**Tracked pool cleaning robot**

**Who and why**
- For a pool-equipment brand that sells to private pool owners under its own label. It reopens our price every year.
- Owners want floor, walls and waterline scrubbed and the water filtered while they do something else.

**Volume and price**
- 30,000 a year.
- Factory cost at most EUR 190, without supply and cable. Expect to be asked for less each year.

**What it must do**
- Clean pools up to 12 x 6 m and 5 m deep in a 2 h cycle, at 0.15 m/s or more.
- Filter at least 12 m³/h and hold grit down to 0.15 mm.
- Hold 1 kg of wet debris. The owner empties and rinses it without tools and without turning the robot over.
- Sink unaided, climb walls, and turn by itself.
- Survive a jammed track.

**Size, mass, handling**
- At most 500 long, 450 wide and 330 mm high.
- At most 8.5 kg without cable.
- Lifted out by one hand while still full of water: 200 N. It then drains by itself.

**Environment**
- Chlorinated or salt water up to 35 °C, sun, sand.
- IP68 at 5 m.

**Must mate with**
- Our poolside supply: 26 V DC, which leaves 24 V and 125 W for the robot. Its button starts and stops everything.
- Its floating cable: two cores, 8 mm outside diameter, ending in an angled M12 plug with a 15 mm nut.

**How we make things**
- We are a plastics moulder with an assembly hall.
- Our mould slides move in straight lines only.
- Assemblers do no wrapping or glueing by hand.

The designer's answer:

**What the pool asks for**

A 12 x 6 m floor is 72 m². With a 248 mm front brush one pass is about 290 m, half an hour at 0.168 m/s. A 2 h cycle therefore leaves time for overlap and walls. Three loads set the structure: 200 N on the handle, 0.5 bar on anything dry, and a jammed track.

The wall is the hard case, because nothing holds the robot there but its own water jet. So the robot must be nearly weightless under water and still sink.

**One drive motor, and the pump to steer**

The obvious layout has a gearmotor for each track. It steers precisely, but needs a second 600 g gearmotor, stainless shaft, bearing and seal. The price aim decides against it. One gearmotor drives the right front wheel. The right track turns the rear brush roller, and that roller drives the left track. A 160 g servo turns a nozzle round the pump to steer. Tracks, wheels, holders and side panels are the same mouldings left and right, which saves tools.

The front tread is 140 mm across, so that a 54-tooth ring gear fits inside the wheel. The rear tread is 80 mm, because the rear brush shares its axle and must just reach the floor. Rear wheels as large as the front ones would need free fingers 47 mm long instead of 17.

The motor's 14-tooth pinion, module 2, sits 40 mm from the axle: 95 rpm x 14/54 = 24.6 rpm, or 0.168 m/s at the 65 mm pitch radius. An identical pinion takes the front brush off the same ring gear. I estimate 0.5 N m for the front brush, 0.5 for the rear roller and left track, and under 0.1 for climbing, all at the motor shaft. The motor is rated at 1.2 N m.

In a jam it gives 2.8 N m, so the teeth carry 2.8/0.014 = 200 N. Over an 11 mm face that is about 35 MPa at the root, against some 60 at which acetal yields. The pinion overhangs its 6801 bearing, which sees some 360 N at that moment against about 0.9 kN static capacity. The gearhead's own bearing sees about 145 N, which its supplier must confirm. The case's nose stands in the chassis cheek with about 0.25 mm of play all round, so the cheek keeps the pinion in mesh. The board limits the current, reverses, and stops after three tries.

**Holding on to a wall**

The impeller is 72 mm across with a 36 mm lead. At 2,800 rpm it sweeps about 6.5 l/s and has to deliver 4.2 l/s, which is 15 m³/h. With the nozzle in its middle position all of that leaves through three slots in the lid, about 1,700 mm²: 2.5 m/s and some 10 N of thrust.

I estimate 2.6 N of weight under water and 1.4 N of drag, so the tracks need a friction of 0.4. Three closed-cell foam floats, in nose, lid and right side panel, add about 5.2 N of lift. Without them the friction needed would be over 0.9.

Turned 90 degrees, the nozzle sends most of the flow out of one side, 241 mm ahead of the rear axle. An estimated 4 N there gives about 1 N m against 0.45 N m of skid. The nozzle needs about 0.5 N m. The servo's 0.3 N m through 24:44 teeth gives 0.55. Its seal eats into that tenth, so I must measure it, and fit a stronger servo if it sticks.

**Three shafts through one dry case**

Both motors, the servo and the board share one case of PBT-GF30, which is stiff and takes up little water. Each shaft leaves through a lip seal. At 5 m the cover, 230 x 104 mm inside its O-ring, carries 0.05 x 23,900 = 1.2 kN. The load presses it onto the case, so the ten screws are not pulled. As a plain 3.5 mm plate it sees about 25 MPa; the holes for the motors raise that locally. The drive shaft is turned from 316 stainless. The pump's plate and the gearmotor's bracket are stamped galvanised steel, inside the dry case.

The cable's plug is threaded through a 22 mm hole in the top cover, then a slit grommet closes the hole round the cable. A screwed clamp takes the pull before the M12 socket. Inside, the board's four plugs all differ, and the leads are long enough to plug with the cover lifted.

**Debris in, air out**

A filter bag reached from below would be simpler, but the owner would have to turn the robot over. So a basket lifts out from above. Water enters a 168 x 24 mm slot in the floor at about 1 m/s, passes a silicone duckbill and leaves through four panels, two with 100 micron mesh and two with pleated 50 micron medium. The basket's floor swings down 98 degrees to dump the load.

Two springs press the basket up against the lid. Below the floor, rests in the chassis stand 0.3 mm off and take the load when the pump pulls, so suction opens the joint at the lid by no more than that. Grit of 0.15 mm would still pass there, so a soft TPE lip, moulded on under the lid's liner, hugs the basket's collar from outside. It is moulded 0.4 mm tighter than the collar, which can shift by 0.2. It is one more part, but it bears sideways and so hardly loads the latch. Trapped air would keep the robot afloat, so a 7 mm square standpipe vents basket and lid into the jet's mouth. Seams of the shells are backed by lips 0.1 mm behind the neighbour, otherwise the pump would draw part of its flow through them. A rubber flap, shut by suction, drains the tub when the robot is lifted.

**Brushes that leave a mould**

A flat mat wrapped round a tube is out, since nobody here wraps by hand. A single 282 mm sleeve fails too: at 0.6 degrees of draft its bore would lose 5.9 mm from end to end. I cut the rear brush into eleven sleeves of 25.6 mm, which lose 0.5 mm each and stretch over a ribbed PVC tube. Fifteen similar ones make the front brush, each turned against its neighbour so that the fingers form a V and sweep dirt inward.

At 30,000 a year nearly everything else is moulded as well: ASA for the skin because of the sun, PP for the basket, acetal for wheels and drive gears, HDPE for bushings that run wet, TPU for the tracks. Straight slides only means that screw bosses stand along the draw and undercuts face a side.

The handle is a channel with a grip welded in underneath. Its 200 N goes through four screws, 59 N on each front one and 41 N on each rear one, into the front shell. From there two tower screws and two M4 screws in webs lead it to the chassis.

**Putting it together**

Nothing is glued. The motor unit is built and closed first, then lowered in with its nose through the right cheek. Nozzle, ducts and shells follow from above. The brushes, wheels and tracks go on from outside, then the side panels. The lid hooks on at 80 degrees and cannot lift off at other angles. With side panels, tracks and wheels off, the wheel bushings can be changed.

**Against the brief**

- Size: met, 451 x 400 x 289 mm over tracks, side panels and handle, within 500 x 450 x 330.
- Mass: met, 7.5 kg of at most 8.5.
- Speed: met by the gearing, 0.168 m/s against 0.15.
- Pool size and 2 h cycle: one floor pass takes half an hour; coverage to be tested.
- Supply: to be measured in normal running, where (4 + 0.9 + 0.2) A x 24 V = 122 W is only 3 W inside the limit, on estimated loads. In a jam the drive may draw 2.1 A, which on top of the pump would make 151 W for about a second at each try, more than the 125 W there are. So the board holds the drive to 1 A while the pump runs, at starts and reversals too, which makes (4 + 1 + 0.2) A x 24 V = 125 W. It switches the pump off before it works a jam loose with 2.1 A, which leaves (2.1 + 0.2) A x 24 V = 55 W. On a wall the robot then lets go and sinks. The changeover is to be tested, and whether 1 A, about 2.8/2.1 = 1.3 N m against my estimate of 1.1, is enough to start and climb. A stalled servo takes 0.5 A, which makes (4 + 1 + 0.5) A x 24 V = 132 W, so the board must then stop the drive, for which it has yet to be made to read the servo's current. Cable and plug: met, with an 8 mm clamp and a two-pole M12 socket. Button: met, all power comes through it.
- Grit: not yet met. The filter media hold it, at 100 micron or finer. A joint at the lid that suction opens by 0.3 mm would let 0.15 mm grains past, but the liner's soft lip touches the collar 2.2 mm below its bevel, and still 2.2 - 0.3 = 1.9 mm below it when the basket has sunk. The water in the basket presses this lip outward: I estimate 0.12 mm for each kPa, against 0.4 - 0.2 = 0.2 mm of grip before moulding tolerances. These must be added up for the expected 1 kPa, and the lip moulded tighter if they use up the rest. A clogged filter may lift it; to be tested. Grains still pass at the basket handle, whose 4 mm pins turn in 4.4 mm holes through the collar, with 0.2 mm of play all round. For release the holes must shrink to 4.1 mm, which leaves 0.1 mm even with the pin to one side. The basket's joints at lid and floor, and the mesh's hold on its bars at full suction, are to be tested.
- Filtering: to be tested. I expect nine tenths of 15 m³/h, so 13.5, to come through the floor slot.
- 1 kg of debris, emptied from above without tools: provided for; the catch under full load is to be tested.
- 200 N lift: at most 59 N per handle screw in a pull along the handle's plane. A slanting pull levers on screws only 17 mm apart and has to be calculated; whole path to be tested, and draining with it.
- Sinking, climbing, turning, IP68 at 5 m, jammed track: to be tested. On a wall a full turn of the nozzle takes away most of the hold, so the waterline needs a part turn, not yet worked out. Plain lip seals are rated for about 0.2 bar at the pump's speed, not 0.5, so the pump needs a pressure-rated one.
- Water at 35 °C, salt, sun and sand: materials chosen for it, but chlorine attacks acetal and the NBR seals, so their grades are to be settled with the suppliers; life to be tested.
- Cost: not costed, so EUR 190 and the yearly cuts stay open until parts and labour are summed. The single drive motor and the shared left and right mouldings serve it.
- 30,000 a year: moulded parts suit it; tool capacity not yet planned.

The trade-offs are mine. Turns are timed, so the path is not exact. The pump needs about 0.23 N m of a rated 0.25, too close for an estimate: if it measures higher, the blades need less lead. The rear brush's tips run only 14% faster than the tracks, so it wipes more than it scrubs. Wheel bushings are unsealed and will wear in sand; if their life proves short, they need seals. Track tension may fall from about 20 N to 9 N when warm and soaked; if the lugs then jump, the loop must be moulded shorter. About 1.5% of the filtered flow returns through the standpipe.

design.py (build123d, millimetres) builds the pieces and their assembly, and ends with product, the parts list, where each made piece names the folder of its shop programs. Its other words: bodies: what moves as one, the first standing still; joins: how the copies of a body hold; joints: a tree, each at 0 in the pose drawn; after: joints that move first; holds_by: the pair that keeps a setting, or hand, or load; stops: copies that meet at the end of a range; couples: gears, screws, belts and cables; rolls: how it runs on the floor; cables: drawn only; order: each copy with the way it comes from, and how far; show: about six seconds of the product at work; comes_out: pulls right out; along: threaded on before the wire is fixed; limbs: a latch, tab or flap that bends as part of its piece; yearly: how many are made in a year; spec: the ratings, loads, sizes and flows of such a product; drives: what moves each axis; tools: tool points with their payload. Part 1 of 4:

FILE: design.py
"""Tracked pool cleaning robot. The nose points to -y, the front axle stands at y = 0, +x is the robot's left."""

import math
from functools import cache

from build123d import *


# ---- running gear: (y, z) of each axis, and stations along x from the middle plane
FRONT_AXLE, REAR_AXLE = (0, 70), (341, 40)
SPAN = math.dist(FRONT_AXLE, REAR_AXLE)
TRACK_SLOPE = math.degrees(math.atan2(FRONT_AXLE[1] - REAR_AXLE[1], REAR_AXLE[0]))
TRACK_X, TRACK_WIDTH, BELT, BELT_BACK, BAR_HEIGHT, LUG_HEIGHT, TRACK_LUGS = 163, 32, 3, 0.8, 2.7, 3.7, 96
FRONT_PITCH_R, REAR_PITCH_R, FRONT_TEETH, REAR_TEETH = 65, 35, 39, 21
TRACK_STRETCH = 2.5  # the loop is moulded this much short at each wheel, so that it stays taut when warm and soaked
KEEPER, KEEPER_EVERY = 2, 3  # a tab closes every third gap of a wheel outboard of the track's lugs
MODULE, RING_TEETH, PINION_TEETH, BACKLASH, RING_WIDTH, PINION_WIDTH, WHEEL_WEB, GEAR_X = 2, 54, 14, 0.3, 12, 11, 17, 149
GEAR_OFFSET = MODULE * (RING_TEETH - PINION_TEETH) / 2
DRIVE_ANGLE, BRUSH_ANGLE = 15, 233
DRIVE_AXIS, BRUSH_AXIS = ((GEAR_OFFSET * math.cos(math.radians(a)), FRONT_AXLE[1] + GEAR_OFFSET * math.sin(math.radians(a))) for a in (DRIVE_ANGLE, BRUSH_ANGLE))
GEAR_HEX, GEAR_HEX_DEPTH, REAR_HEX, REAR_HEX_DEPTH = 10, 8.5, 19, 24.5
WHEEL_END, REAR_WHEEL_X, STUB_END, STUB_R, HUB_R = 194, 161.5, 181, 13, 16
FRONT_JOURNAL_R, REAR_JOURNAL_R, PLAY, PRESS = 7, 12, 0.2, 0.1
BRUSH_SEAT_R, REAR_SEAT_R, REAR_SEAT_END = 9.5, 14.5, 159
FRONT_BRUSH_HALF, REAR_BRUSH_HALF, FRONT_BRUSH_R, REAR_BRUSH_R = 124, 141, 38, 40
TUBE_R, TUBE_WALL, TUBE_KEY, TUBE_KEY_HEIGHT, TUBE_KEYS, SLEEVE_WALL, FIN, FINS = 20, 2, 7, 2.6, 4, 3, 1.7, 16
NUB_AT, NUB_HOLE, TUBE_RIB, TUBE_RIBS, SLEEVE_GROOVES = 17, 5, (3, 1.2), 3, 9  # width and height of the ribs that drive the sleeves
FRONT_SLEEVES, REAR_SLEEVES, SLEEVE_CLOCK = 15, 11, 4 * 360 / SLEEVE_GROOVES  # four grooves on, the fins lag by 2.5 degrees
FLANGE_R, FLOOD_R, FLOOD_D, FLOOD_HOLES = 25, 14, 2.8, 8
HOLDER_X, HOLDER_LEAN, HOLDER_SCREWS, HOLDER_SPIGOT = 128.5, 15, (29, 48), 23.4
PANEL_X, PANEL_DEPTH, PANEL_RADII = 195.5, 4.5, (63, 34)
PANEL_POSTS, PANEL_HOOKS = [(124, 24), (124, -24), (205, 17), (205, -17)], (90, 230)  # along and across the line of the axles

# ---- chassis
TUB_WALL, FLOOR, TUB_DRAFT, CHEEK_X, CHEEK_IN, CHEEK_R, DRAFT = 2.8, 14, 1.2, 147, 144.5, 55, 0.6
TUB_HALF, TUB_NOSE, TUB_TAIL, TUB_CORNER = 144.6, -28, 342, 72
TUB_PLAN = [(114, TUB_NOSE, 8), (135, 5), (TUB_HALF, 5), (TUB_HALF, TUB_TAIL, TUB_CORNER)]
CHIN, DRAIN = [(-47, 125.5), (-20, 77.5)], [(259, FLOOR), (291, 46)]
TUB_PROFILE = [(CHIN[0][0], 200), CHIN[0], (*CHIN[1], 4), (18, CHIN[1][1], 35), (20, FLOOR, 6), (*DRAIN[0], 6), (*DRAIN[1], 8), (294, 60, 8), (319, 90, 12), (360, 96), (360, 200)]
LEDGE_LOW, LEDGE_HIGH = 152, 174
LEDGE = [(30, LEDGE_LOW), (122, LEDGE_LOW), (165, LEDGE_HIGH), (400, LEDGE_HIGH)]
RIM = [(-70, 101), (-34, 101), (-16, 138), (14, 149), *LEDGE]
BROW = [*RIM[:5], (30, 149.2), (14.7, 146.2), (-14, 135.7), (-32.2, 98.2), (-70, 98.2)]
ARM = [(246, 20, 6), (353, 21, 5), (353, 57.5, 5), (246, 68, 6)]
ARM_ROOT_TOP = 71
CHEEK_RIB_Y, CHEEK_RIB_WALL, CHEEK_RIB = -13, 1.6, [(146, 58), (146, 117), (134, 137.5), (123, 137.5), (123, 81)]  # its corners are (x, z)
RIB_PITCH, CHIN_RIB_PITCH = 8, 6
INTAKE_HALF, INTAKE_Y, INTAKE_TOP = 84, (161, 185), 57
INTAKE_PLUGS, BLADE_Y, BLADE_FLAPS = [(x, y) for x in (-108, -36, 36, 108) for y in (152, 194)], (145, 201), 8
DRAIN_SLOTS, DRAIN_PITCH, FLAP_PLUGS, FLAP_PLUG_AT = 10, 17, (-72, -24, 24, 72), 38
TOWERS, TOWER_TOP = [(97, -9), (-97, -9)], 160
NOSE_WEB, WEB_TOP, WEB_WALL, WEB_NUT = (40, 136.5, 117), 221, 2.2, 6.3  # from, to and lower edge
WEB_SCREW, WEB_PAD = (128, 125), 147.6
NOSE_FLOAT, NOSE_FLOAT_Z, NOSE_PEGS, PEG_HEIGHT = (-82, 82, -16, 0.5, 4), (CHIN[1][1] + TUB_WALL, 175), [(50, -8), (-50, -8)], 18
SKIRT_SCREWS = [(s * x, y, z) for s in (1, -1) for x, y, z in ((156, 112, LEDGE_LOW), (156, 225, LEDGE_HIGH), (55, 363, LEDGE_HIGH))]
SPRINGS, SPRING_OUTER, SPRING_WIRE, SPRING_FREE = [(98, 228), (-98, 228)], 16, 1.2, 44

# ---- skin: half rings of control points (x, y, z), from the nose round the left side to the tail, lowest ring first
WALL, SEAM = 2.6, 0.3
LAP, LIP, LIP_REACH, LIP_ROOT = 0.1, 1.8, 3.5, 4.5  # a lip lies behind each seam, this close, thick and wide
SKIRT_BAND = (9, 0.7)  # the bevelled band along the skirt stands proud, so that it draws from the mould
HULL = [
    [(0, -47, 80), (55, -46, 80), (102, -41, 80), (136, -33, 80), (154, -14, 80), (166, 25, 80), (176, 80, 80), (181, 126, 80), (173, 165, 80), (171, 230, 80), (164, 308, 80), (129, 348, 80), (68, 374, 80), (0, 378, 80)],
    [(0, -44, 118), (55, -43, 118), (100, -38, 118), (134, -30, 118), (153, -12, 120), (163, 25, 124), (171, 80, 127), (175, 126, 128), (167, 165, 134), (164, 230, 146), (155, 303, 160), (121, 340, 166), (64, 365, 168), (0, 369, 168)],
    [(0, -37, 146), (52, -36, 146), (90, -30, 146), (125, -21, 146), (151, -6, 148), (160, 28, 154), (164, 80, 159), (168, 126, 165), (160, 165, 173), (157, 230, 187), (147, 302, 202), (115, 336, 207), (60, 357, 210), (0, 360, 210)],
    [(0, -32, 162), (50, -30, 162), (86, -21, 162), (114, -11, 162), (137, 5, 165), (148, 33, 171), (153, 82, 175), (160, 126, 181), (154, 165, 189), (151, 229, 203), (142, 300, 216), (111, 333, 221), (58, 352, 224), (0, 356, 224)],
    [(0, -22, 182), (48, -20, 182), (83, -11, 182), (108, 0, 184), (128, 15, 188), (139, 39, 194), (145, 84, 202), (149, 127, 206), (147, 166, 213), (143, 226, 227), (134, 299, 239), (105, 330, 245), (54, 343, 250), (0, 346, 250)],
    [(0, -6, 208), (45, -4, 208), (78, 4, 208), (101, 14, 208), (122, 28, 212), (134, 50, 222), (137, 90, 232), (136, 131, 239), (135, 168, 245), (132, 222, 254), (124, 295, 265), (97, 323, 266), (48, 333, 267), (0, 336, 267)],
    [(0, 20, 245), (40, 21, 245), (70, 26, 243), (92, 35, 240), (111, 46, 244), (121, 67, 252), (122, 103, 259), (123, 139, 265), (122, 172, 269), (120, 218, 274), (114, 282, 277), (87, 307, 277), (42, 315, 277), (0, 317, 277)],
    [(0, 52, 267), (32, 53, 267), (56, 57, 266), (75, 63, 265), (88, 73, 267), (96, 90, 271), (99, 115, 276), (99, 143, 279), (98, 171, 281), (94, 206, 282), (84, 245, 281), (64, 266, 282), (33, 276, 282), (0, 277, 282)],
    [(0, 90, 283), (18, 91, 283), (33, 94, 282), (45, 99, 282), (53, 107, 282), (57, 119, 283), (58, 135, 284), (58, 151, 285), (57, 169, 285), (54, 190, 285), (48, 211, 285), (36, 223, 285), (19, 229, 285), (0, 230, 285)],
    [(0, 126, 286), (6, 126, 286), (12, 127, 286), (17, 130, 286), (21, 134, 286), (23, 140, 286), (24, 147, 286), (24, 154, 286), (23, 161, 286), (22, 168, 286), (19, 175, 286), (13, 180, 286), (7, 183, 286), (0, 183, 286)],
]
SHOULDER_RING, SHOULDER = 3, [(0, 0)] * 8 + [(11, 0), (11, 0), (11, 1), (7, 7), (3, 10), (0, 10)]  # below this ring flanks and tail step out by (x, y)
# seams and edges seen from the side: (y, z, corner radius)
SEAM_KNOT = (146, 208)
WHEEL_ARCH = [(-70, 92), (-35, 93, 14), (-14, 132, 40), (14, 143, 40), (47, 146)]
FLANK_TIP = [(42, 156, 4), (26, 163, 2), (129, 183, 6)]
SKIRT = [(137, 132, 20), (298, 167, 30), (410, 171)]
LID_FRONT_Y, LID_CORNER, LID_TAIL = 79, (335, 254), (410, 254)
LID_FRONT = [(112, 257, 60), (LID_FRONT_Y, 274, 10), (LID_FRONT_Y, 310)]
NOSE_SIDE = [*WHEEL_ARCH, *FLANK_TIP, SEAM_KNOT, *LID_FRONT, (-70, 310)]
FLANK_SIDE = [WHEEL_ARCH[-1], *SKIRT, LID_TAIL, LID_CORNER, SEAM_KNOT, *FLANK_TIP[::-1]]
LID_SIDE = [SEAM_KNOT, LID_CORNER, LID_TAIL, (410, 310), *LID_FRONT[::-1]]
COVER_PLAN, COVER_FOOT = [(84, -30), (85, 10, 30), (94, 74, 8), (117, 82, 6), (117, 140)], 202
OUTLET = [(69, 174, 6), (127, 187, 5), (141, 207, 5), (121, 233, 5), (69, 226, 6)]
LOUVRES = [(77, 225), (88, 212), (99, 203), (110, 195)]  # the knee of each fin
WINDOW, LENS_TAB, LENS = [(60, 105, 12), (82, 146, 9)], [(22, 105), (17, 124, 5)], (12, 108, 119)
BEZEL_FACE, BEZEL_HEIGHT, BEZEL_NOTCH = Plane((0, -43.2, 114), x_dir=(1, 0, 0), z_dir=(0, -1, 0.14)), 3.5, 8
INSERT_EARS, INSERT_EAR_Z = [(45, -23), (-45, -23)], 148
VENT_FIRST, VENT_PITCH, VENTS, VENT_LENGTH = 56, 4.6, 13, 14
CABLE_AT, CABLE_TOP, CABLE_D, CABLE_BOSS_R, CABLE_SLIT, SLIT_ANGLE = (69, 17), 228, 8, 15, 1.2, -30
GROMMET_R, GROMMET_SLIT = 11, 0.8  # the cable's plug passes the grommet's hole in the cover
COVER_SCREWS, COVER_LUG_Y, COVER_LUG_Z = [(40, 89), (-40, 89)], 84.5, 254
COVER_HOOKS, HOOK_HALF, HOOK_Z, LEDGE_END = (-40, 0, 40), 10, 195, 60
# handle: its arch lies in a plane that leans forward. Each section has six corners (x, up, forward): the lower edge of the front face,
# the crest, two edges on the back, the rear edge and the keel of the grip; the first section is the foot
HANDLE_LEAN, SEAT, HANDLE_VENT = 38, 3.5, 3
ARCH = Plane((0, 26, 230), x_dir=(1, 0, 0), z_dir=(0, -math.cos(math.radians(HANDLE_LEAN)), -math.sin(math.radians(HANDLE_LEAN))))
HANDLE = [
    [(105, 0, 24), (126, 0, 20), (130, 0, -10), (119, 0, -28), (104, 0, -29), (100, 0, -2)],
    [(102, 16, 20), (118, 18, 15), (123, 19, -9), (112, 17, -23), (101, 15, -24), (97, 14, -1)],
    [(95, 39, 17), (106, 46, 11), (108, 47, -6), (101, 41, -17), (92, 34, -18), (89, 33, 0)],
    [(79, 57, 16), (85, 67, 10), (85, 66, -4), (80, 57, -13), (74, 46, -15), (73, 46, 2)],
    [(43, 60, 15), (44, 70, 9), (44, 70, -5), (43, 61, -12), (42, 49, -14), (42, 49, 2)],
    [(0, 61, 15), (0, 71, 9), (0, 71, -5), (0, 62, -12), (0, 50, -14), (0, 50, 2)],
]
FOOT_SCREWS, HANDLE_RIBS = [(s * 114, forward) for s in (1, -1) for forward in (7, -10)], (-54, -18, 18, 54)
GATE_POST, GATE_POST_D = (0, 63, -2), 2.4  # on the grip, inside the handle
HORN = [  # the ridge from the window's lower corner up to the handle's foot, by the same six corners (x, y, z)
    [(52, -39, 100), (68, -42, 100), (132, -22, 100), (126, 40, 100), (70, 40, 100), (48, 0, 100)],
    [(72, -33, 130), (93, -44, 130), (145, -9, 130), (130, 50, 130), (80, 50, 130), (66, 0, 130)],
    [(87, -14, 163), (111, -27, 161), (140, 13, 168), (129, 75, 178), (94, 74, 178), (84, 20, 169)],
    [(101, 4, 191), (125, 0, 190), (135, 29, 202), (117, 80, 220), (101, 80, 220), (97, 34, 203)],
]

# ---- lid
HINGE, KNUCKLE_X, LUG, EYE_R, LID_OPEN = (341, 236), 18.5, 3, 4.4, 100  # a swan neck under the skin of the tail
HINGE_BAR, HINGE_FLATS, HINGE_PLAY, LIFT_AT, LIFT_WAY = 4.4, 2.8, 0.3, 80, 126  # the eyes pass the bars' flats at one angle of the lid only
NECK_Z, NECK_WALL, NECK_SCREWS = 255, 2.5, [(x, y) for x in (11, -11) for y in (291, 301)]
NECK = [(286, NECK_Z + NECK_WALL), (309, NECK_Z + NECK_WALL, 4), (317, 222, 3), (334, 235.4)]  # its upper face; the last stretch stops the open lid on the shell's lip
BASE_Z, BASE_SCREWS = 210, [(x, 350) for x in (30, -30)]
JET_MOUTH, JET_BARS, JET_TOP = (34, 120, 149), 2, 288
LINER_Z, LINER_WALL, LINER_SPIGOT, LINER_LEAD = 247.5, 2.4, 5.5, 20  # the spigot's taper finds the collar of the raised basket
LINER_LIP, COLLAR_BEVEL = (3.2, 0.8, 9), 1  # height, thickness and lean of the liner's soft lip, and the bevel that leads the collar into it
LINER_PLAN, LINER_SCREWS = [(40, 96.5, 4), (40, 133, 4), (112, 133, 8), (112, 284, 24)], [(s * x, y) for s in (1, -1) for x, y in ((92, 160), (88, 258))]
STANDPIPE, STANDPIPE_SLOT, SLOT_SILL = (-3.5, 3.5, 153, 160, 1), 5, 277  # its bore; width and lower edge of the slot across its top
LID_FLOAT, FLOAT_PEGS = (76, 182, 262, 21), [(22, 222), (-22, 222)]
LATCH_Z, LATCH_SCREWS, LATCH_HALF, PAD_HALF, PAD_FRONT = 264, [(22, 90), (-22, 90)], 14, 32, 62
LATCH_FOOT, APRON_Y = 239, 80.4

# ---- motor unit and jets
CASE, CASE_Z, CASE_WALL, CASE_FLANGE, COVER_WALL = (-126, 104, 12, 116, 12), (40, 140), 3, 10.5, 3.5
CASE_TOP = CASE_Z[1] + COVER_WALL
CASE_SCREWS = [*((x, y) for x in (-108, -36, 28, 88) for y in (CASE[2] - 6, CASE[3] + 6)), (CASE[0] - 6, 78), (CASE[1] + 6, 64)]
CASE_LEGS = [(x, y) for x in (-88, 78) for y in (42, 98)]
ORING_CORD, ORING_GROOVE, ORING_DEPTH = 2.5, 3.2, 2
NOSE_END, NOSE_D, NOSE_PLAY, NOSE_LEAD = CHEEK_X, 26.2, 0.7, 0.6  # the nose stands in the right cheek, which takes the pinion's tooth force
SEAL_MOUTH, DRIVE_SEAL, DRIVE_BEARING, PUMP_SEAL, STEER_SEAL = 141, (12, 22, 7), (12, 21, 5), (8, 19, 7), (6, 16, 7)
SEAL_X = SEAL_MOUTH - DRIVE_SEAL[2]
BEARING_X, BEARING_SEAT = SEAL_X - 1 - DRIVE_BEARING[2], DRIVE_BEARING[1] - 0.02  # N7
MOTOR_X, COLLAR_X, COLLAR_D, MOTOR_SHAFT, SHAFT_FLAT, SET_SCREW_AT = 102, 108, 16, 8, 3.5, 7
GEARBOX_PCD, GEARBOX_PILOT, GEARBOX_D, CAN_D, PUMP_PCD, PUMP_PILOT = 35, 25, 42, 36, 40, 25
SADDLES, REGISTER_D, REGISTER_PLAY, CRUSH_RIB, CRUSH_RIBS = (-92, -16), 29, 0.05, 1.6, 6
SHEET, PILOT_PLAY, M4_HOLE, SHEET_HOLE = 2, 0.2, 4.5, 4
BRACKET_Z, BRACKET_SCREWS = 55, [(-114, 60), (-114, 92)]
PUMP_AT, PUMP_Z, PUMP_LENGTH, PUMP_SHAFT_END = (0, 84), CASE_Z[1] - SHEET, 88, 179
PUMP_PLATE, PUMP_HOLE, PUMP_SCREWS = (-110, 51, -30, 25, 4), REGISTER_D + 0.6, [(x, y) for x in (46, -46) for y in (17, -17)]
IMPELLER_Z, IMPELLER_R, BLADES, BLADE_SWEEP, BLADE_LEAD, SHROUD_R, GUARD_VANES = 161, 36, 3, 100, 36, 37, 20
BLADE_EDGE = 0.5  # of the blade's thickness, at its leading and trailing edge
BOARD_AT, BOARD_SIZE, BOARD_CORNER, BOARD_HOLES = (65, 73, 53), (64, 70, 1.6), 7, [(x, y) for x in (27, -27) for y in (30, -30)]
PLUGS = {"supply": (-14, -24), "drive": (-22, 20), "pump": (10, 26), "steering": (1, -22)}  # on the board
SOCKET_AT, SOCKET_D, SOCKET_FLAT, CORD_Z, CORD_BITE = (-66, 33), 16, 7.2, 166, 0.9
PLUG_THREAD, PLUG_INSERT, PLUG_NUT, PLUG_ELBOW = 12, 8.2, 15, 13  # M12 connector, IEC 61076-2-111
CLAMP_AT, CLAMP_HALF = (40, 26), 10
CLAMP_SCREWS = [(CLAMP_AT[0], CLAMP_AT[1] + s * CLAMP_HALF) for s in (-1, 1)]
DESICCANT_AT = (-62, 80)
DUCT_Z, DUCT_WALL, DUCT_END = (189, 207, 225), 2.4, 124
DUCT_PLAN = [(48, 38, 8), (70, 75, 8), (DUCT_END, 75), (DUCT_END, 127)]
DUCT_LEGS, DUCT_FOOT, DUCT_SCREWS = [(42, 49), (-42, 49), (46, 113), (-46, 113)], 155, [(82, 69), (-82, 69)]
NOZZLE_Z, NOZZLE_R, NOZZLE_PLAY, NOZZLE_WINDOW, NOZZLE_SWING, NOZZLE_PIN, NOZZLE_COLLAR = IMPELLER_Z - 1.4, 39.5, 0.25, 120, 90, 8, 177
NOZZLE_TEETH, STEER_TEETH, STEER_WIDTH = 44, 24, 6
STEER_AT, STEER_SWING = (PUMP_AT[0] + MODULE * (NOZZLE_TEETH + STEER_TEETH) / 2, PUMP_AT[1]), NOZZLE_SWING * NOZZLE_TEETH / STEER_TEETH
STEER_D, STEER_LENGTH, STEER_PILOT, STEER_SHAFT, STEER_FLAT, STEER_HUB, STEER_SCREWS = 32, 52, 14, 6, 2.5, 6, [(0, 21), (0, -21)]
CHIMNEY, CHIMNEY_TOP = [(23, 97, 3), (36.6, 104, 3), (36.6, 126.7, 3)], LINER_Z - 0.25
SPIGOT, BARB_Y, BARB_HALF = (77.6, 124.4, 191.55, 222.45, 1), 105.2, 3

# ---- filter basket
BASKET, BASKET_Z, BASKET_WALL, BASKET_FLOOR, COLLAR_INSET = (-116, 116, 138, 278, 6), (52, 232), 2.4, 3, 9
BASKET_MID = (BASKET[2] + BASKET[3]) / 2
PANE_Z, PANE_HEIGHT, LONG_PANE, SHORT_PANE, MESH, PLEAT = 152, 136, 204, 112, 0.3, (7, 5)
BAIL_Z, BAIL_PIN, TRAP_HINGE, TRAP_PIN, TRAP_LUG_X, TRAP_LUG, TRAP_OPEN = 237.5, (4, 10), (BASKET[3] + 5, 57), (3, 12), 96, 4.4, 98
PANE_BARBS, PANE_BARB_Z, PANE_RIB, CORE_DRAFT = (34, -34), -4.4, 5, 0.55
SPOUT, SPOUT_TOP, CATCH_Z, CATCH_HALF, CATCH_WINDOW = (-90, 90, 155, 191, 6), 72, 72, 21, 8
FLOOR_LIP, FLOOR_RIB, FLOOR_RIBS_X, FLOOR_RIBS_Y = 4.5, 10, (-78, -26, 26, 78), (198, 216, 242, 267)
REST_Z = BASKET_Z[0] - BASKET_FLOOR - 0.3
SPRING_FITTED = BASKET_Z[0] - BASKET_FLOOR - FLOOR - TUB_WALL

# ---- thread-forming screws: pilot hole, clearance hole, boss
BIG, SMALL, TINY = (3.2, 4.6, 8.4), (2.7, 3.9, 7.2), (2.2, 3.2, 6)

CUT, KEEP = Mode.SUBTRACT, Mode.INTERSECT
SIDE, FRONT = Plane.YZ, Plane.XZ


def tan(degrees):
    return math.tan(math.radians(degrees))


def polar(radius, degrees):
    return radius * math.cos(math.radians(degrees)), radius * math.sin(math.radians(degrees))


def rect(u0, u1, v0, v1, radius=0):
    return [(u0, v0, radius), (u1, v0, radius), (u1, v1, radius), (u0, v1, radius)]


def both(half):
    """An outline from its half at +x."""
    return [*half, *((-p[0], *p[1:]) for p in half[::-1])]


def hexagon(across_flats):
    return [polar(across_flats / math.sqrt(3), 60 * k) for k in range(6)]


def outline(corners, inset=0):
    """A closed line through corners (u, v) or (u, v, radius), drawn in by inset."""
    points = [Vector(c[0], c[1]) for c in corners]
    hand = math.copysign(1, sum(a.cross(b).Z for a, b in zip(points, points[1:] + points[:1])))
    turns = []
    for k, point in enumerate(points):
        come, go = (point - points[k - 1]).normalized(), (points[(k + 1) % len(points)] - point).normalized()
        angle = math.atan2(come.cross(go).Z, come.dot(go))
        tip = point + Vector(-come.Y - go.Y, come.X + go.X) * (hand * inset / (1 + come.dot(go)))
        radius = sum(corners[k][2:]) and max(corners[k][2] - inset * hand * math.copysign(1, angle), 0.3)
        reach = radius * math.tan(abs(angle) / 2)
        turns.append([tip - come * reach, tip + (go - come).normalized() * (radius / math.cos(angle / 2) - radius), tip + go * reach] if radius else [tip])
    edges = []
    for turn, following in zip(turns, turns[1:] + turns[:1]):
        edges += [Edge.make_three_point_arc(*turn)] if len(turn) == 3 else []
        edges.append(Edge.make_line(turn[-1], following[0]))
    return Wire(edges)


def prism(corners, start, end, plane=Plane.XY, inset=0, draft=0):
    """An outline extruded from start to end along the plane's normal; with draft it narrows toward end."""
    first = outline(corners, inset).moved(plane.offset(start).location)
    if not draft:
        return Solid.extrude(Face(first), plane.z_dir * (end - start))
    return Solid.make_loft([first, outline(corners, inset + abs(end - start) * tan(draft)).moved(plane.offset(end).location)], ruled=True)


def across(corners, half=250, inset=0):
    """A side outline (y, z) extruded across the robot."""
    return prism(corners, -half, half, SIDE, inset)


def rod(at, start, end, d, plane=Plane.XY, draft=0):
    """A round of diameter d at start; with draft it narrows toward end."""
    base = Plane(plane.from_local_coords((*at, start)), x_dir=plane.x_dir, z_dir=plane.z_dir * math.copysign(1, end - start))
    length = abs(end - start)
    return Solid.make_cone(d / 2, d / 2 - length * tan(draft), length, base) if draft else Solid.make_cylinder(d / 2, length, base)


def pilot(at, mouth, end, screw, plane=Plane.XY):
    """The cored hole for a thread-forming screw, with its lead-in."""
    return rod(at, mouth, end, screw[0] + 0.15, plane, DRAFT).fuse(rod(at, mouth, mouth + math.copysign(0.6, end - mouth), screw[0] + 1, plane, 45))


def boss(at, tip, root, screw):
    return rod(at, tip, root, screw[2], draft=-DRAFT).cut(pilot(at, tip, root, screw))


def turned(corners):
    """A profile (r, z) revolved about z."""
    return Solid.revolve(Face(outline(corners).moved(FRONT.location)), 360, Axis.Z)


def blend(points, steps, closed):
    """Points along the cubic B-spline of these control points."""
    row = [points[-1], *points, *points[:2]] if closed else [points[0] * 2 - points[1], *points, points[-1] * 2 - points[-2]]
    curve = [(a * (1 - t) ** 3 + b * (3 * t**3 - 6 * t * t + 4) + c * (3 * t * (1 + t - t * t) + 1) + d * t**3) / 6
             for a, b, c, d in zip(row, row[1:], row[2:], row[3:]) for t in (k / steps for k in range(steps))]
    return curve if closed else curve + points[-1:]


def sections(grid, inset):
    """Closed curves through rows of points, each drawn in by inset against its shift."""
    return [Wire([Edge.make_spline([p - shift * inset for p, shift in row], periodic=True, parameters=list(range(len(row) + 1)))]) for row in grid]


def patched(body):
    """The same body; each free-form face of one span is parted into cubic patches, which are quicker to trim."""
    for surface in (face.geom_adaptor() for face in body.faces().filter_by(GeomType.BSPLINE)):
        surface.IncreaseDegree(max(surface.UDegree(), 3), max(surface.VDegree(), 3))
        if surface.NbUKnots() == 2:
            surface.InsertUKnot((surface.UKnot(1) + surface.UKnot(2)) / 2, 1, 0)
        if surface.NbVKnots() == 2:
            surface.InsertVKnot((surface.VKnot(1) + surface.VKnot(2)) / 2, 1, 0)
    return body


def mitre(a, b):
    """The shift that moves two faces with these normals out by 1."""
    return (a + b) / (1 + a.dot(b))


def level(shifts):
    """The shifts of an end ring, made alike in z so that it stays flat."""
    return [Vector(s.X, s.Y, sum(s.Z for s in shifts) / len(shifts)) for s in shifts]


def net(halves):
    """Points on the smooth surface over half rings of control points, three rows to a ring."""
    rings = [blend([Vector(-p.X, p.Y, p.Z) for p in half[:0:-1]] + half[:-1], 2, True) for half in halves]
    return list(zip(*(blend(list(column), 3, False) for column in zip(*rings))))


def normals(grid):
    last, count = len(grid) - 1, len(grid[0])
    return [[(row[(j + 1) % count] - row[j - 1]).cross(grid[min(i + 1, last)][j] - grid[max(i - 1, 0)][j]).normalized() for j in range(count)] for i, row in enumerate(grid)]


@cache
def hull_bands():
    """Skirt, shoulder and dome, each as rows of points with their outward shifts; they meet in two creases."""
    crease = 3 * SHOULDER_RING
    skirt = net([[Vector(p) + Vector(step) for p, step in zip(half, SHOULDER)] for half in HULL])[:crease + 1]
    dome = net([[Vector(p) for p in half] for half in HULL])[crease + 1:]
    bands = [skirt, [skirt[-1], dome[0]], dome]
    shifts = [normals(band) for band in bands]
    for lower, upper in zip(shifts, shifts[1:]):
        lower[-1] = upper[0] = [mitre(a, b) for a, b in zip(lower[-1], upper[0])]
    shifts[0][0], shifts[-1][-1] = level(shifts[0][0]), level(shifts[-1][-1])
    return [[list(zip(*row)) for row in zip(band, shift)] for band, shift in zip(bands, shifts)]


@cache
def hull(inset=0):
    """The body from which shells, cover, lid, window and outlets are cut."""
    bands = [sections(band, inset) for band in hull_bands()]
    return patched(Solid(Shell([Face(bands[0][0]), *(Shell.make_loft(band).face() for band in bands), Face(bands[-1][-1])])).fix())


def facet_rings(rings, inset):
    """Sections of a body whose faces are flat across and flow lengthwise over rings of corners, drawn in by inset. Both ends stay in their planes."""
    grid = list(zip(*(blend([Vector(p) for p in column], 2, False) for column in zip(*rings))))
    rows, last, count = [], len(grid) - 1, len(grid[0])
    for i, row in enumerate(grid):
        runs = [(b - a).normalized() for a, b in zip(grid[max(i - 1, 0)], grid[min(i + 1, last)])]
        shifts = [mitre((row[j] - row[j - 1]).cross(run).normalized(), (row[(j + 1) % count] - row[j]).cross(run).normalized()) for j, run in enumerate(runs)]
        if i in (0, last):
            square = (row[2] - row[0]).cross(row[4] - row[0]).normalized()
            shifts = [s - run * (s.dot(square) / run.dot(square)) for s, run in zip(shifts, runs)]
        rows.append([p - s * inset for p, s in zip(row, shifts)])
    return rows


def faceted(rows):
    return patched(Solid.make_loft([Wire.make_polygon(row) for row in rows]))


@cache
def arch_rings(inset=0):
    """The handle's sections from the left foot to the right one."""
    return facet_rings(HANDLE + [[(-x, up, forward) for x, up, forward in ring] for ring in HANDLE[-2::-1]], inset)


@cache
def horn(inset=0):
    body = faceted(facet_rings([*HORN, [ARCH.from_local_coords(p) for p in HANDLE[0]]], inset))
    return body.cut(prism(rect(60, 160, -SEAT * inset / WALL, 60), -70, 70, ARCH)) if inset else body


@cache
def nose(inset=0):
    """The hull with the two horns that carry the handle."""
    return hull(inset).fuse(horn(inset), horn(inset).mirror(SIDE))


def lapped(body, region, band):
    """The wall of body within region. Within band a lip lies behind it, and runs on behind the neighbouring piece."""
    wall = (body() & region).fuse(body(WALL + LAP) & band)
    wall = wall.cut(body(WALL).cut(band))
    return wall.cut(body(WALL + LAP + LIP))


def on_panel(along, off):
    """(y, z) of a point given along and across the line of the axles."""
    return polar(along, -TRACK_SLOPE)[0] + polar(off, 90 - TRACK_SLOPE)[0], FRONT_AXLE[1] + polar(along, -TRACK_SLOPE)[1] + polar(off, 90 - TRACK_SLOPE)[1]


def on_holder(reach):
    return tuple(a + b for a, b in zip(BRUSH_AXIS, polar(reach, 90 + HOLDER_LEAN)))


def cheek_inside(z):
    return CHEEK_IN - (z - FLOOR) * tan(DRAFT)


def tub_grows(z):
    return (z - FLOOR) * tan(TUB_DRAFT)


WEB_X = TUB_HALF - TUB_WALL + tub_grows(NOSE_WEB[2])


# ======== chassis
DRAIN_PLANE = Plane((0, *DRAIN[0]), x_dir=(1, 0, 0), z_dir=(0, -1, 1))


def tub(inset=0):
    return prism(both(TUB_PLAN), FLOOR - 5, 190, inset=inset - tub_grows(FLOOR - 5), draft=-TUB_DRAFT) & across(TUB_PROFILE, inset=inset)


def groove(low, high, outward):
    """The V between two ribs of the tub, from low to high on its wall."""
    out = Vector(outward)
    side = Vector(-out.Y, out.X) * 2.3
    return Solid.extrude(Face(Wire.make_polygon([Vector(low) - out * 1.1, Vector(low) + out * 0.5 + side, Vector(low) + out * 0.5 - side])), Vector(high) - Vector(low))


def tub_grooves():
    """The grooves of the left half: along the side, round the corner, across the tail and on the chin."""
    corner_x, corner_y, top = TUB_HALF - TUB_CORNER, TUB_TAIL - TUB_CORNER, 186
    lines = [((corner_x, y), 0, 122 - y * 2 * tan(TRACK_SLOPE)) for y in range(corner_y - 16 * RIB_PITCH, corner_y, RIB_PITCH)]
    lines += [((corner_x, corner_y), 90 * k / 14, 76 if k < 3 else 0) for k in range(15)]
    lines += [((x, corner_y), 90, 0) for x in range(RIB_PITCH // 2, int(corner_x) - 2, RIB_PITCH)]
    grooves = [groove(*(Vector(*centre, z) + Vector(polar(TUB_CORNER + tub_grows(z), angle)) for z in (low, top)), polar(1, angle)) for centre, angle, low in lines]
    below_chin = Vector(0, *CHIN[1]) + (Vector(0, *CHIN[1]) - Vector(0, *CHIN[0])) * 0.05
    return grooves + [groove(below_chin + Vector(x, 0, 0), (x, *CHIN[0]), (0, -1)) for x in range(CHIN_RIB_PITCH // 2, 124, CHIN_RIB_PITCH)]


def ledge(depth=TUB_WALL, top=LEDGE):
    """The flange under the skirt; its underside rises outward for the slides."""
    def section(x, rise):
        return outline([*top, *((y + (depth / 4 if 0 < k < 3 else 0), z - depth + rise) for k, (y, z) in reversed(list(enumerate(LEDGE))))]).moved(SIDE.offset(x).location)
    return Solid.make_loft([section(-200, 0.8), section(-136, 0), section(136, 0), section(200, 0.8)], ruled=True)


def brow():
    """Closes the gap behind the front shell's chin and wheel arches, so that the pump draws through the intake."""
    return across(BROW, 200)


def towers():
    return [rod(at, TOWER_TOP, 70, 14, draft=-DRAFT) & across(TUB_PROFILE) for at in TOWERS]


def outboard():
    """All that lies outside the drafted inner face of the left cheek and arm."""
    return prism([(cheek_inside(-20), -20), (260, -20), (260, 220), (cheek_inside(220), 220)], -450, 120, FRONT)


def hook_window(along):
    return [on_panel(along + u, v) for u, v, _ in rect(-2.6, 2.6, -5.6, 5.6)]


def cheek_rib():
    """Ties the cheek to the tub ahead of the front axle, so that the stub stands square under the pull of track and pinion."""
    plan = rect(100, CHEEK_X + 5, CHEEK_RIB_Y - CHEEK_RIB_WALL / 2, CHEEK_RIB_Y + CHEEK_RIB_WALL / 2)
    return prism(plan, CHEEK_RIB[0][1], LEDGE_LOW, draft=-DRAFT) & prism(CHEEK_RIB, -30, 30, FRONT)


def side_features():
    """Cheek with the front axle's stub, rear arm with its keyhole seat, the side panel's pins and the seat of the web's screw, on the left side."""
    with BuildPart() as side:
        add([rod(FRONT_AXLE, 140, CHEEK_X, 2 * CHEEK_R, SIDE), prism(ARM, 140, CHEEK_X - 0.5, SIDE)])
        add(prism(ARM, CHEEK_X - 1, REAR_SEAT_END, SIDE, draft=1).cut(prism(ARM, CHEEK_X - 0.5, REAR_SEAT_END, SIDE, 2.6, -1)))
        add(rod(REAR_AXLE, REAR_SEAT_END, CHEEK_X - 1, 2 * REAR_SEAT_R + 5, SIDE, -DRAFT))
        add(prism(rect(ARM[0][0] + 1, REAR_AXLE[0] - REAR_SEAT_R - 1, REAR_AXLE[1] - 1.1, REAR_AXLE[1] + 1.1), CHEEK_X - 1, REAR_SEAT_END - 2, SIDE, draft=DRAFT))
        add(rod(FRONT_AXLE, CHEEK_X, STUB_END, 2 * STUB_R, SIDE, DRAFT).cut(rod(FRONT_AXLE, CHEEK_X, STUB_END, 2 * STUB_R - 6, SIDE, -DRAFT)))
        add(rod(FRONT_AXLE, STUB_END, CHEEK_X, BIG[2], SIDE, -DRAFT))
        add(prism(rect(-1.3, 1.3, FRONT_AXLE[1] - STUB_R + 2, FRONT_AXLE[1] + STUB_R - 2), CHEEK_X, STUB_END, SIDE, draft=DRAFT))
        add(pilot(FRONT_AXLE, STUB_END, CHEEK_X + 2, BIG, SIDE), mode=CUT)
        for post in PANEL_POSTS:
            add([rod(on_panel(*post), 144, CHEEK_X, 12, SIDE), rod(on_panel(*post), CHEEK_X, CHEEK_X + 8, 7.6, SIDE, 2)])
            add(rod(on_panel(*post), CHEEK_X + 8, CHEEK_X - 1, 3.6, SIDE, 1), mode=CUT)
        add(rod(WEB_SCREW, WEB_PAD, WEB_X + 1, 10, SIDE, -5))
        add(outboard(), mode=KEEP)
        add(cheek_rib())
        add(prism(rect(141, 145, TUB_TAIL - TUB_CORNER - 4, TUB_TAIL - TUB_CORNER + 21), ARM_ROOT_TOP, 21, draft=DRAFT) & across(TUB_PROFILE))
    return side.part


def side_openings():
    """What the left slide forms right through the wall."""
    half = (HOLDER_SPIGOT + PLAY) / 2
    slot = [(BRUSH_AXIS[0] + polar(u, BRUSH_ANGLE)[0] + polar(v, BRUSH_ANGLE + 90)[0], BRUSH_AXIS[1] + polar(u, BRUSH_ANGLE)[1] + polar(v, BRUSH_ANGLE + 90)[1], r) for u, v, r in rect(-half, 40, -half, half, half - 0.1)]
    return [prism(slot, 150, 143, SIDE), *(rod(on_holder(reach), 150, 143, SMALL[1], SIDE) for reach in HOLDER_SCREWS),
            *(prism(rect(y - 1.3, y + 1.3, FRONT_AXLE[1] - 2.2, FRONT_AXLE[1] + 2.2), CHEEK_X + 1, CHEEK_X - 1.7, SIDE) for y in (-17, 17)),
            rod(REAR_AXLE, REAR_SEAT_END, 143.6, 2 * REAR_SEAT_R, SIDE, DRAFT),
            prism(rect(REAR_AXLE[0], 370, REAR_AXLE[1] - REAR_JOURNAL_R - 0.6, REAR_AXLE[1] + REAR_JOURNAL_R + 0.6), REAR_SEAT_END, 143.6, SIDE, draft=DRAFT),
            *(prism(hook_window(along), 149, 142, SIDE) for along in PANEL_HOOKS), rod(WEB_SCREW, WEB_X - 1, WEB_PAD + 1, M4_HOLE, SIDE, -DRAFT)]


def drive_opening():
    """The seat of the motor case's nose, which sets the pinion's distance from the front axle."""
    return rod(DRIVE_AXIS, -150, -142, NOSE_D + NOSE_PLAY, SIDE, DRAFT)


def floor_openings():
    """What the core forms right through the floor and the ledge."""
    slots = [prism(rect(x - 7, x + 7, DRAIN[0][0] + 7, DRAIN[0][0] + 21, 2), 48, 17, draft=3) for x in ((k - (DRAIN_SLOTS - 1) / 2) * DRAIN_PITCH for k in range(DRAIN_SLOTS))]
    plug = DRAIN_PLANE.from_local_coords((0, FLAP_PLUG_AT, TUB_WALL / 2))
    return [*slots, *(prism(rect(x - 2.2, x + 2.2, plug.Y - 2.6, plug.Y + 2.6, 1), plug.Z + 8, plug.Z - 6, inset=-0.3, draft=3) for x in FLAP_PLUGS),
            prism(rect(-INTAKE_HALF, INTAKE_HALF, *INTAKE_Y, 3), INTAKE_TOP + 1, FLOOR - 1, inset=-0.4, draft=DRAFT),
            *(rod(at, FLOOR + TUB_WALL + 1, FLOOR - 1, 3.9) for at in INTAKE_PLUGS),
            *(rod(at, FLOOR + TUB_WALL + 1, FLOOR - 1, BIG[1]) for at in CASE_LEGS), *(rod((x, y), z + 1, z - 5, BIG[1]) for x, y, z in SKIRT_SCREWS)]


def floor_pockets():
    """What the lower half forms inside the towers."""
    return [*(rod(at, TOWER_TOP - TUB_WALL, 70, 9.6, draft=-DRAFT) for at in TOWERS), *(rod(at, TOWER_TOP - 5, TOWER_TOP + 1, BIG[1]) for at in TOWERS)]


def guide(corners, top, lead):
    """A rib that stands on the floor and leads the basket in."""
    return Solid.make_loft([outline(corners).moved(Pos(0, 0, FLOOR)), outline(corners, (top - 14 - FLOOR) * tan(DRAFT)).moved(Pos(0, 0, top - 14)), outline(lead, (top - FLOOR) * tan(DRAFT)).moved(Pos(0, 0, top))], ruled=True)


def floor_features():
    """All that stands up inside the tub."""
    level = FLOOR + TUB_WALL
    features = [prism(rect(-INTAKE_HALF, INTAKE_HALF, *INTAKE_Y, 3), INTAKE_TOP, FLOOR, inset=-2.5, draft=-DRAFT)]
    features += towers()
    features += [rod(at, NOSE_FLOAT_Z[0] + PEG_HEIGHT, 70, 7.6, draft=-DRAFT).cut(rod(at, NOSE_FLOAT_Z[0] + PEG_HEIGHT, NOSE_FLOAT_Z[0], 4.6, draft=DRAFT)) for at in NOSE_PEGS]
    features += [rod(at, level + 7, FLOOR, SPRING_OUTER - 2 * SPRING_WIRE + 0.25).cut(rod(at, level + 7, level, 9.5, draft=2)) for at in SPRINGS]
    features += [rod(at, level + 3, FLOOR, 15).cut(rod(at, level + 3, FLOOR, 10.8), prism(rect(at[0], at[0] + 9, at[1] - 9, at[1] + 9), FLOOR, level + 3)) for at in CASE_LEGS]
    for s in (1, -1):
        features += [guide(rect(s * 116.2, s * 147, y - 1.6, y + 1.6), 76, rect(s * 122, s * 147, y - 1.6, y + 1.6)) for y in (147, 252)]
        rests = [rect(s * 107, s * 119, y - 1.4, y + 1.4) for y in (147, 252)] + [rect(s * 60 - 1.3, s * 60 + 1.3, 135, 147)]
        rests += [rect(s * k * DRAIN_PITCH - 1.3, s * k * DRAIN_PITCH + 1.3, BASKET[3] - 7.5, BASKET[3] + 3) for k in (2, 5)]
        features += [prism(corners, FLOOR, REST_Z, draft=DRAFT) for corners in rests]
        features.append(guide(rect(s * 60 - 1.6, s * 60 + 1.6, 126, BASKET[2]), 76, rect(s * 60 - 1.6, s * 60 + 1.6, 126, 132)))
        features += [guide(rect(s * k * DRAIN_PITCH - 1.4, s * k * DRAIN_PITCH + 1.4, BASKET[3] + 0.2, 318), 76, rect(s * k * DRAIN_PITCH - 1.4, s * k * DRAIN_PITCH + 1.4, BASKET[3] + 8, 318)) for k in (2, 5)]
    return features


@cache
def make_chassis():
    with BuildPart() as chassis:
        add(tub())
        grooves = tub_grooves()
        add(grooves + [g.mirror(SIDE) for g in grooves], mode=CUT)
        add(across([*RIM, (400, 220), (RIM[0][0], 220)]), mode=CUT)
        add([ledge() & hull(WALL + LAP), brow() & nose(WALL + LAP), *towers()])
        add([side_features(), side_features().mirror(SIDE)])
        add(tub(TUB_WALL).cut(*floor_features()), mode=CUT)
        add([*side_openings(), *(hole.mirror(SIDE) for hole in side_openings()), drive_opening(), *floor_openings(), *floor_pockets()], mode=CUT)
    return chassis.part


def make_nose_float():
    """Closed-cell foam on two pegs behind the chin, which carries the weight of the motor unit."""
    foot, top = NOSE_FLOAT_Z
    with BuildPart() as block:
        add(prism(rect(*NOSE_FLOAT), foot, top, draft=DRAFT))
        add([rod(at, foot, foot + PEG_HEIGHT + 2, 7.6, draft=DRAFT) for at in NOSE_PEGS], mode=CUT)
    return block.part


def rubber_plug():
    """It is pulled through a hole in the tub."""
    return turned([(0, 0), (1.9, 0), (1.9, TUB_WALL), (3, TUB_WALL), (3, TUB_WALL + 0.6), (1.2, TUB_WALL + 2.4), (0, TUB_WALL + 2.4)])


def make_intake_frame():
    """Two rows of soft flaps gather the flow toward the slot, and fold back over twigs, stones and drain covers."""
    pitch = 248 / BLADE_FLAPS
    with BuildPart() as frame:
        add(prism(rect(-128, 128, 142, 204, 5), FLOOR, FLOOR - 2))
        with Locations(*((0, y) for y in BLADE_Y)), GridLocations(pitch, 0, BLADE_FLAPS, 1):
            add(prism(rect(0.6 - pitch / 2, pitch / 2 - 0.6, -0.75, 0.75), FLOOR - 2, 4, draft=1.5))
        add(prism(rect(-INTAKE_HALF, INTAKE_HALF, *INTAKE_Y, 3), FLOOR, FLOOR - 2), mode=CUT)
        with Locations(*((x, y, FLOOR) for x, y in INTAKE_PLUGS)):
            add(rubber_plug())
    return frame.part


def make_drain_flap():
    """Shut by the pump's suction, it lets the water out when the robot is lifted."""
    with BuildPart() as flap:
        add(prism(rect(-90, 90, 6, 42, 3), 0, -1.5))
        with Locations(*((x, FLAP_PLUG_AT) for x in FLAP_PLUGS)):
            add(rubber_plug())
    return flap.part


# ======== shells
def cover_region(inset, draft=0):
    return prism(both(COVER_PLAN), COVER_FOOT, 320, inset=inset, draft=draft)


def window_outline():
    return [WINDOW[0], WINDOW[1], *both(WINDOW)[2:], *both(LENS_TAB)[::-1]]


def bezel():
    """The raised frame round the lens; a notch drains it."""
    frame = both([(x, z - BEZEL_FACE.origin.Z, *radius) for x, z, *radius in LENS_TAB])
    notch = prism(rect(-BEZEL_NOTCH / 2, BEZEL_NOTCH / 2, -15, 0), 0.6, BEZEL_HEIGHT + 1, BEZEL_FACE, draft=-5)
    return prism(frame, -1, BEZEL_HEIGHT, BEZEL_FACE, 0.2, 11).cut(notch)


def front_openings(spare=0):
    """What the front slide forms: the window round the lens's tab, and the lens's hole."""
    return [prism(window_outline(), 60, 20, FRONT, spare), prism(rect(-LENS[0], LENS[0], *LENS[1:], 3), 38, 60, FRONT, 0.02, -DRAFT)]


def outlet_openings(spare=0):
    return across(OUTLET, inset=2.2 + spare)


def handle_screw_holes():
    """Upright slots that let the leaning screws through the seats."""
    centres = [ARCH.from_local_coords((x, -SEAT / 2, forward)) for x, forward in FOOT_SCREWS]
    return [prism(rect(c.X - 2.3, c.X + 2.3, c.Y - 2.9, c.Y + 2.9, 1.8), c.Z + 6, c.Z - 6, inset=-0.3, draft=3) for c in centres]


def nose_web(side):
    """Leads the handle's pull from its foot, under the outlet, to a screw through the tub's wall."""
    first, last, foot = NOSE_WEB
    profile = [(first - 2, 150), (WEB_SCREW[0] - 10, foot), (last + 2, foot), (last + 2, WEB_TOP - 6), (last - 2, WEB_TOP - 0.5), (first - 2, WEB_TOP - 0.5)]
    return prism(rect(side * (WEB_X - WEB_WALL), side * WEB_X, first, last), foot, WEB_TOP, draft=-DRAFT) & across(profile) & hull(WALL / 2)


def web_holes():
    return rod(WEB_SCREW, -250, 250, WEB_NUT - 0.08, SIDE)


def cover_hooks(spare=0):
    return [prism(rect(x - HOOK_HALF - spare, x + HOOK_HALF + spare, -30, 6), HOOK_Z, 230) for x in COVER_HOOKS]


def nose_lips():
    """The ledge on which the top cover lies, and a lip behind each side of the lid's front edge."""
    ledge = prism(both(COVER_PLAN), COVER_FOOT - LIP_ROOT, 320, inset=-LIP_ROOT) & prism(rect(-120, 120, -40, LEDGE_END), 180, 330)
    ledge = ledge.cut(prism(both(COVER_PLAN), COVER_FOOT + LIP_REACH, 330, inset=LIP_REACH), *cover_hooks(0.5), prism(rect(70, 100, CABLE_AT[1] - 8, CABLE_AT[1] + 20), 180, 330))
    seam = across(LID_SIDE, inset=-LIP_ROOT).cut(across(LID_SIDE, inset=LIP_REACH))
    return Compound([*ledge.solids(), *(seam & prism(rect(s * 120, s * 200, 80, SEAM_KNOT[0] + 2), SEAM_KNOT[1] + 7, 280) for s in (1, -1))])


@cache
def make_front_shell(spare=0):
    """spare: how much smaller the slides are cut than their openings."""
    with BuildPart() as shell:
        add(lapped(nose, across(NOSE_SIDE, inset=SEAM).cut(cover_region(-SEAM)), nose_lips()))
        add([bezel(), *(nose_web(s) for s in (1, -1))])
        add([outlet_openings(spare), *front_openings(spare), *handle_screw_holes(), web_holes()], mode=CUT)
        add([boss(at, TOWER_TOP, 215, BIG) & nose(WALL / 2) for at in TOWERS])
        add([boss(at, INSERT_EAR_Z + 2.5, 200, SMALL) & hull(WALL / 2) for at in INSERT_EARS])
    return shell.part

@cache
def cover_body(inset=0):
    """The hull with the level seat for the cable's grommet."""
    return hull(inset).fuse(rod(CABLE_AT, CABLE_TOP - inset, 190, 2 * (CABLE_BOSS_R - 0.6 - inset), draft=-2)).cut(rod(CABLE_AT, CABLE_TOP - inset, 290, 2 * (CABLE_BOSS_R + inset), draft=-2))


def vent_start(x):
    return LID_FRONT_Y + max(x - 60, 0) ** 2 / 95 - VENT_LENGTH


def vent_slots():
    """They end on the cover's lip and lead to the lid's seam, so that the pump cannot draw through them."""
    spots = [VENT_FIRST + k * VENT_PITCH for k in range(VENTS)]
    return [prism(rect(s * x - 1.1, s * x + 1.1, vent_start(x), 140), 235, 300) for x in spots for s in (1, -1)]


def cover_lips():
    """The floor of the vents, which runs on under the lid, and three hooks that go under the front shell."""
    last = COVER_PLAN[-1][0] - 1
    plan = [(VENT_FIRST - 8, 130), *((x, vent_start(x) - 3.5) for x in (VENT_FIRST - 8, 68, 84, 100, last)), (last, 130)]
    floor = prism(plan, 235, 300) & across(NOSE_SIDE, inset=-1.5)
    return Compound([floor, floor.mirror(SIDE), *cover_hooks()])


def cover_lug(x):
    """An L that hangs from the cover's rear edge."""
    foot = COVER_LUG_Z + 2.5
    profile = [(COVER_LUG_Y - 8, 280), (COVER_LUG_Y - 3, 268), (COVER_LUG_Y - 2.4, COVER_LUG_Z), (95, COVER_LUG_Z), (95, foot), (COVER_LUG_Y + 0.3, foot), (COVER_LUG_Y, 280)]
    return across(profile) & prism(rect(x - 6, x + 6, 60, 110), 281, COVER_LUG_Z, draft=DRAFT) & hull(WALL / 2) & across(NOSE_SIDE, inset=SEAM)


def cover_openings():
    """The latch's notch, and the grommet's hole with the slit that lets its boss spring."""
    slit = prism(rect(0, CABLE_BOSS_R + 1, -CABLE_SLIT / 2, CABLE_SLIT / 2), 211, CABLE_TOP + 1, draft=-DRAFT).moved(Location((*CABLE_AT, 0), (0, 0, SLIT_ANGLE)))
    return [prism(rect(-PAD_HALF - 0.6, PAD_HALF + 0.6, PAD_FRONT - 0.5, 100, 1), 250, 300), rod(CABLE_AT, 215, 235, 2 * GROMMET_R), slit]


@cache
def make_top_cover():
    with BuildPart() as cover:
        add(lapped(cover_body, (cover_region(0, DRAFT) & across(NOSE_SIDE, inset=SEAM)).cut(*vent_slots()), cover_lips()))
        add(cover_openings(), mode=CUT)
        add([cover_lug(x) for x, _ in COVER_SCREWS])
        add([rod(at, COVER_LUG_Z, COVER_LUG_Z + 3, SMALL[1]) for at in COVER_SCREWS], mode=CUT)
    return cover.part


def hinge_strip(width, turn, start, half):
    """A strip along the hinge that runs outward at this turn, from start off the axis."""
    return across(rect(start, 2 * EYE_R, -width / 2, width / 2), half).moved(Location((0, *HINGE), (turn, 0, 0)))


def hinge_eyes():
    return rod(HINGE, -40, 40, HINGE_BAR + HINGE_PLAY, SIDE).fuse(hinge_strip(HINGE_FLATS + HINGE_PLAY, LIFT_WAY + LIFT_AT - 180, 0, 40))


FLANK_TOP = [FLANK_TIP[1][:2], FLANK_TIP[2], SEAM_KNOT, LID_CORNER, LID_TAIL, (LID_TAIL[0], 100), (FLANK_TIP[1][0], 100)]


def flank_lip():
    """It lies behind the front shell's lower edge and the lid's rim; a notch in each corner of the tail lets the air out."""
    seam = across(FLANK_TOP, inset=-LIP_REACH).cut(across(FLANK_TOP, inset=LIP_ROOT)) & prism(rect(-200, 200, LEDGE_END, 400), 160, 300)
    return seam.cut(*(prism(rect(x - 1, x + 1, 300, 400), 160, 300) for x in (60, -60)))


def skirt_band():
    height, proud = SKIRT_BAND
    knee, rise, tail = (corner[:2] for corner in SKIRT)
    side = [(knee[0] - 40, knee[1] + 5), (knee[0] + 6, knee[1] + height - 2, 20), (rise[0], rise[1] + height, 30), (tail[0], tail[1] + height), (tail[0], 100), (knee[0] - 40, 100)]
    return (hull(-proud) & (across(side) & across(FLANK_SIDE, inset=SEAM))).cut(hull(WALL / 2))


@cache
def make_rear_shell():
    with BuildPart() as shell:
        add(lapped(hull, across(FLANK_SIDE, inset=SEAM), flank_lip()))
        add(skirt_band())
        seats = [*SKIRT_SCREWS, *((x, y, BASE_Z + NECK_WALL) for x, y in BASE_SCREWS)]
        add([boss((x, y), z, z + 60, BIG) & across(FLANK_SIDE, inset=SEAM) & hull(WALL / 2) for x, y, z in seats])
    return shell.part


FORK = [(HINGE[0] - 7.5, BASE_Z - 1), (HINGE[0] + 13, BASE_Z - 1), (HINGE[0] + EYE_R - 0.1, HINGE[1] + EYE_R, EYE_R - 0.4), (HINGE[0] - EYE_R, HINGE[1] + EYE_R, EYE_R - 0.4)]


def fork_gap(x, end):
    """The room for the neck's cheek, which widens from the bar toward end."""
    return prism(rect(x - LUG / 2 - PLAY, x + LUG / 2 + PLAY, 320, 370), HINGE[1], end, draft=-DRAFT)


def make_hinge_base():
    """A plate under the tail of the rear shell, with two forks."""
    y, z = HINGE
    half = 1.5 * LUG + PLAY
    with BuildPart() as base:
        add(prism(rect(-36, 36, y - 12, y + 17, 4), BASE_Z, BASE_Z + NECK_WALL, draft=2))
        for x in (KNUCKLE_X, -KNUCKLE_X):
            add(across(FORK) & prism(rect(x - half, x + half, 320, 370), BASE_Z + NECK_WALL, z + 6, draft=DRAFT))
            add([fork_gap(x, z + 6), fork_gap(x, BASE_Z) & across(FORK)], mode=CUT)
            add(rod(HINGE, x - LUG, x + LUG, HINGE_BAR, SIDE) & hinge_strip(HINGE_FLATS, LIFT_WAY, -EYE_R, 40))
        add([rod(at, BASE_Z, BASE_Z + NECK_WALL, BIG[1]) for at in BASE_SCREWS], mode=CUT)
    return base.part


def make_lid_hinge():
    """The swan neck that lifts the lid's tail over the rear shell: a flange, a bent web and two cheeks with open eyes."""
    (first, top), _, knee, tip = (corner[:2] for corner in NECK)
    web = [*NECK, (tip[0] + 1.5, tip[1] - 2), (knee[0] - 1.5, knee[1] - 4.4, 5.5), (307, NECK_Z, 1.5), (first, NECK_Z)]
    cheek = [*NECK[:3], (HINGE[0] + 0.8, HINGE[1] + 6.1, EYE_R - 0.2), (HINGE[0] + 6.1, HINGE[1] - 0.8, EYE_R - 0.2), (knee[0] - 6, knee[1] - 15, 10), (first, NECK_Z - 2)]
    half = KNUCKLE_X + LUG / 2
    with BuildPart() as hinge:
        add(across(web, KNUCKLE_X))
        add([across(cheek) & prism(rect(s * (half - LUG), s * half, 270, 360), top, 200, draft=DRAFT) for s in (1, -1)])
        add([hinge_eyes(), rod((0, knee[0] + 1), top, 200, 4), *(rod(at, NECK_Z, top, SMALL[1]) for at in NECK_SCREWS)], mode=CUT)
    return hinge.part


def jet_slots():
    half, first, last = JET_MOUTH
    pitch = (last - first + 2) / (JET_BARS + 1)
    return [prism(rect(-half, half, first + k * pitch, first + (k + 1) * pitch - 2, 2), JET_TOP, 275, draft=3) for k in range(JET_BARS + 1)]


@cache
def make_lid():
    """One smooth dome; the top jet's slots lie flush in its crown."""
    with BuildPart() as lid:
        add(hull() & across(LID_SIDE, inset=SEAM))
        add([hull(WALL), *jet_slots()], mode=CUT)
        seats = ((LINER_Z + LINER_WALL, LINER_SCREWS), (LATCH_Z + 2.2, LATCH_SCREWS), (NECK_Z + NECK_WALL, NECK_SCREWS))
        add([boss(at, z, 290, SMALL) & hull(WALL / 2) for z, spots in seats for at in spots])
    return lid.part


JET_RAMP = [(CHIMNEY[0][1], LINER_Z - 5), (CHIMNEY[0][1], LINER_Z + LINER_WALL), (JET_MOUTH[1], 287), (200, 287), (200, LINER_Z - 5)]


def liner_inlet():
    """The way from the chimney up the ramp."""
    return prism(both(CHIMNEY), LINER_Z, 290, inset=DUCT_WALL, draft=DRAFT) & across(JET_RAMP, inset=2.2)


def liner_box():
    """The room behind the ramp, open to the top; it meets the inlet in a face that leans 4 degrees."""
    top, half, (front, last) = LINER_Z + LINER_WALL, CHIMNEY[-1][0] - DUCT_WALL, (CHIMNEY[-1][1] - DUCT_WALL - 1.5, JET_MOUTH[2] + 3 - DUCT_WALL)
    return prism(rect(-half, half, front - 5, last), top, 290, draft=-DRAFT) & across([(front, top), (200, top), (200, 290), (front - (290 - top) * tan(4), 290)])


def air_way():
    """The standpipe's bore, and the slot that opens it and the lid's crown to the jet's mouth."""
    slot = rect(-STANDPIPE_SLOT / 2, STANDPIPE_SLOT / 2, JET_MOUTH[2], STANDPIPE[3] + DUCT_WALL)
    return [prism(rect(*STANDPIPE), LINER_Z, 290, draft=-DRAFT), prism(slot, SLOT_SILL, 290, draft=-3)]
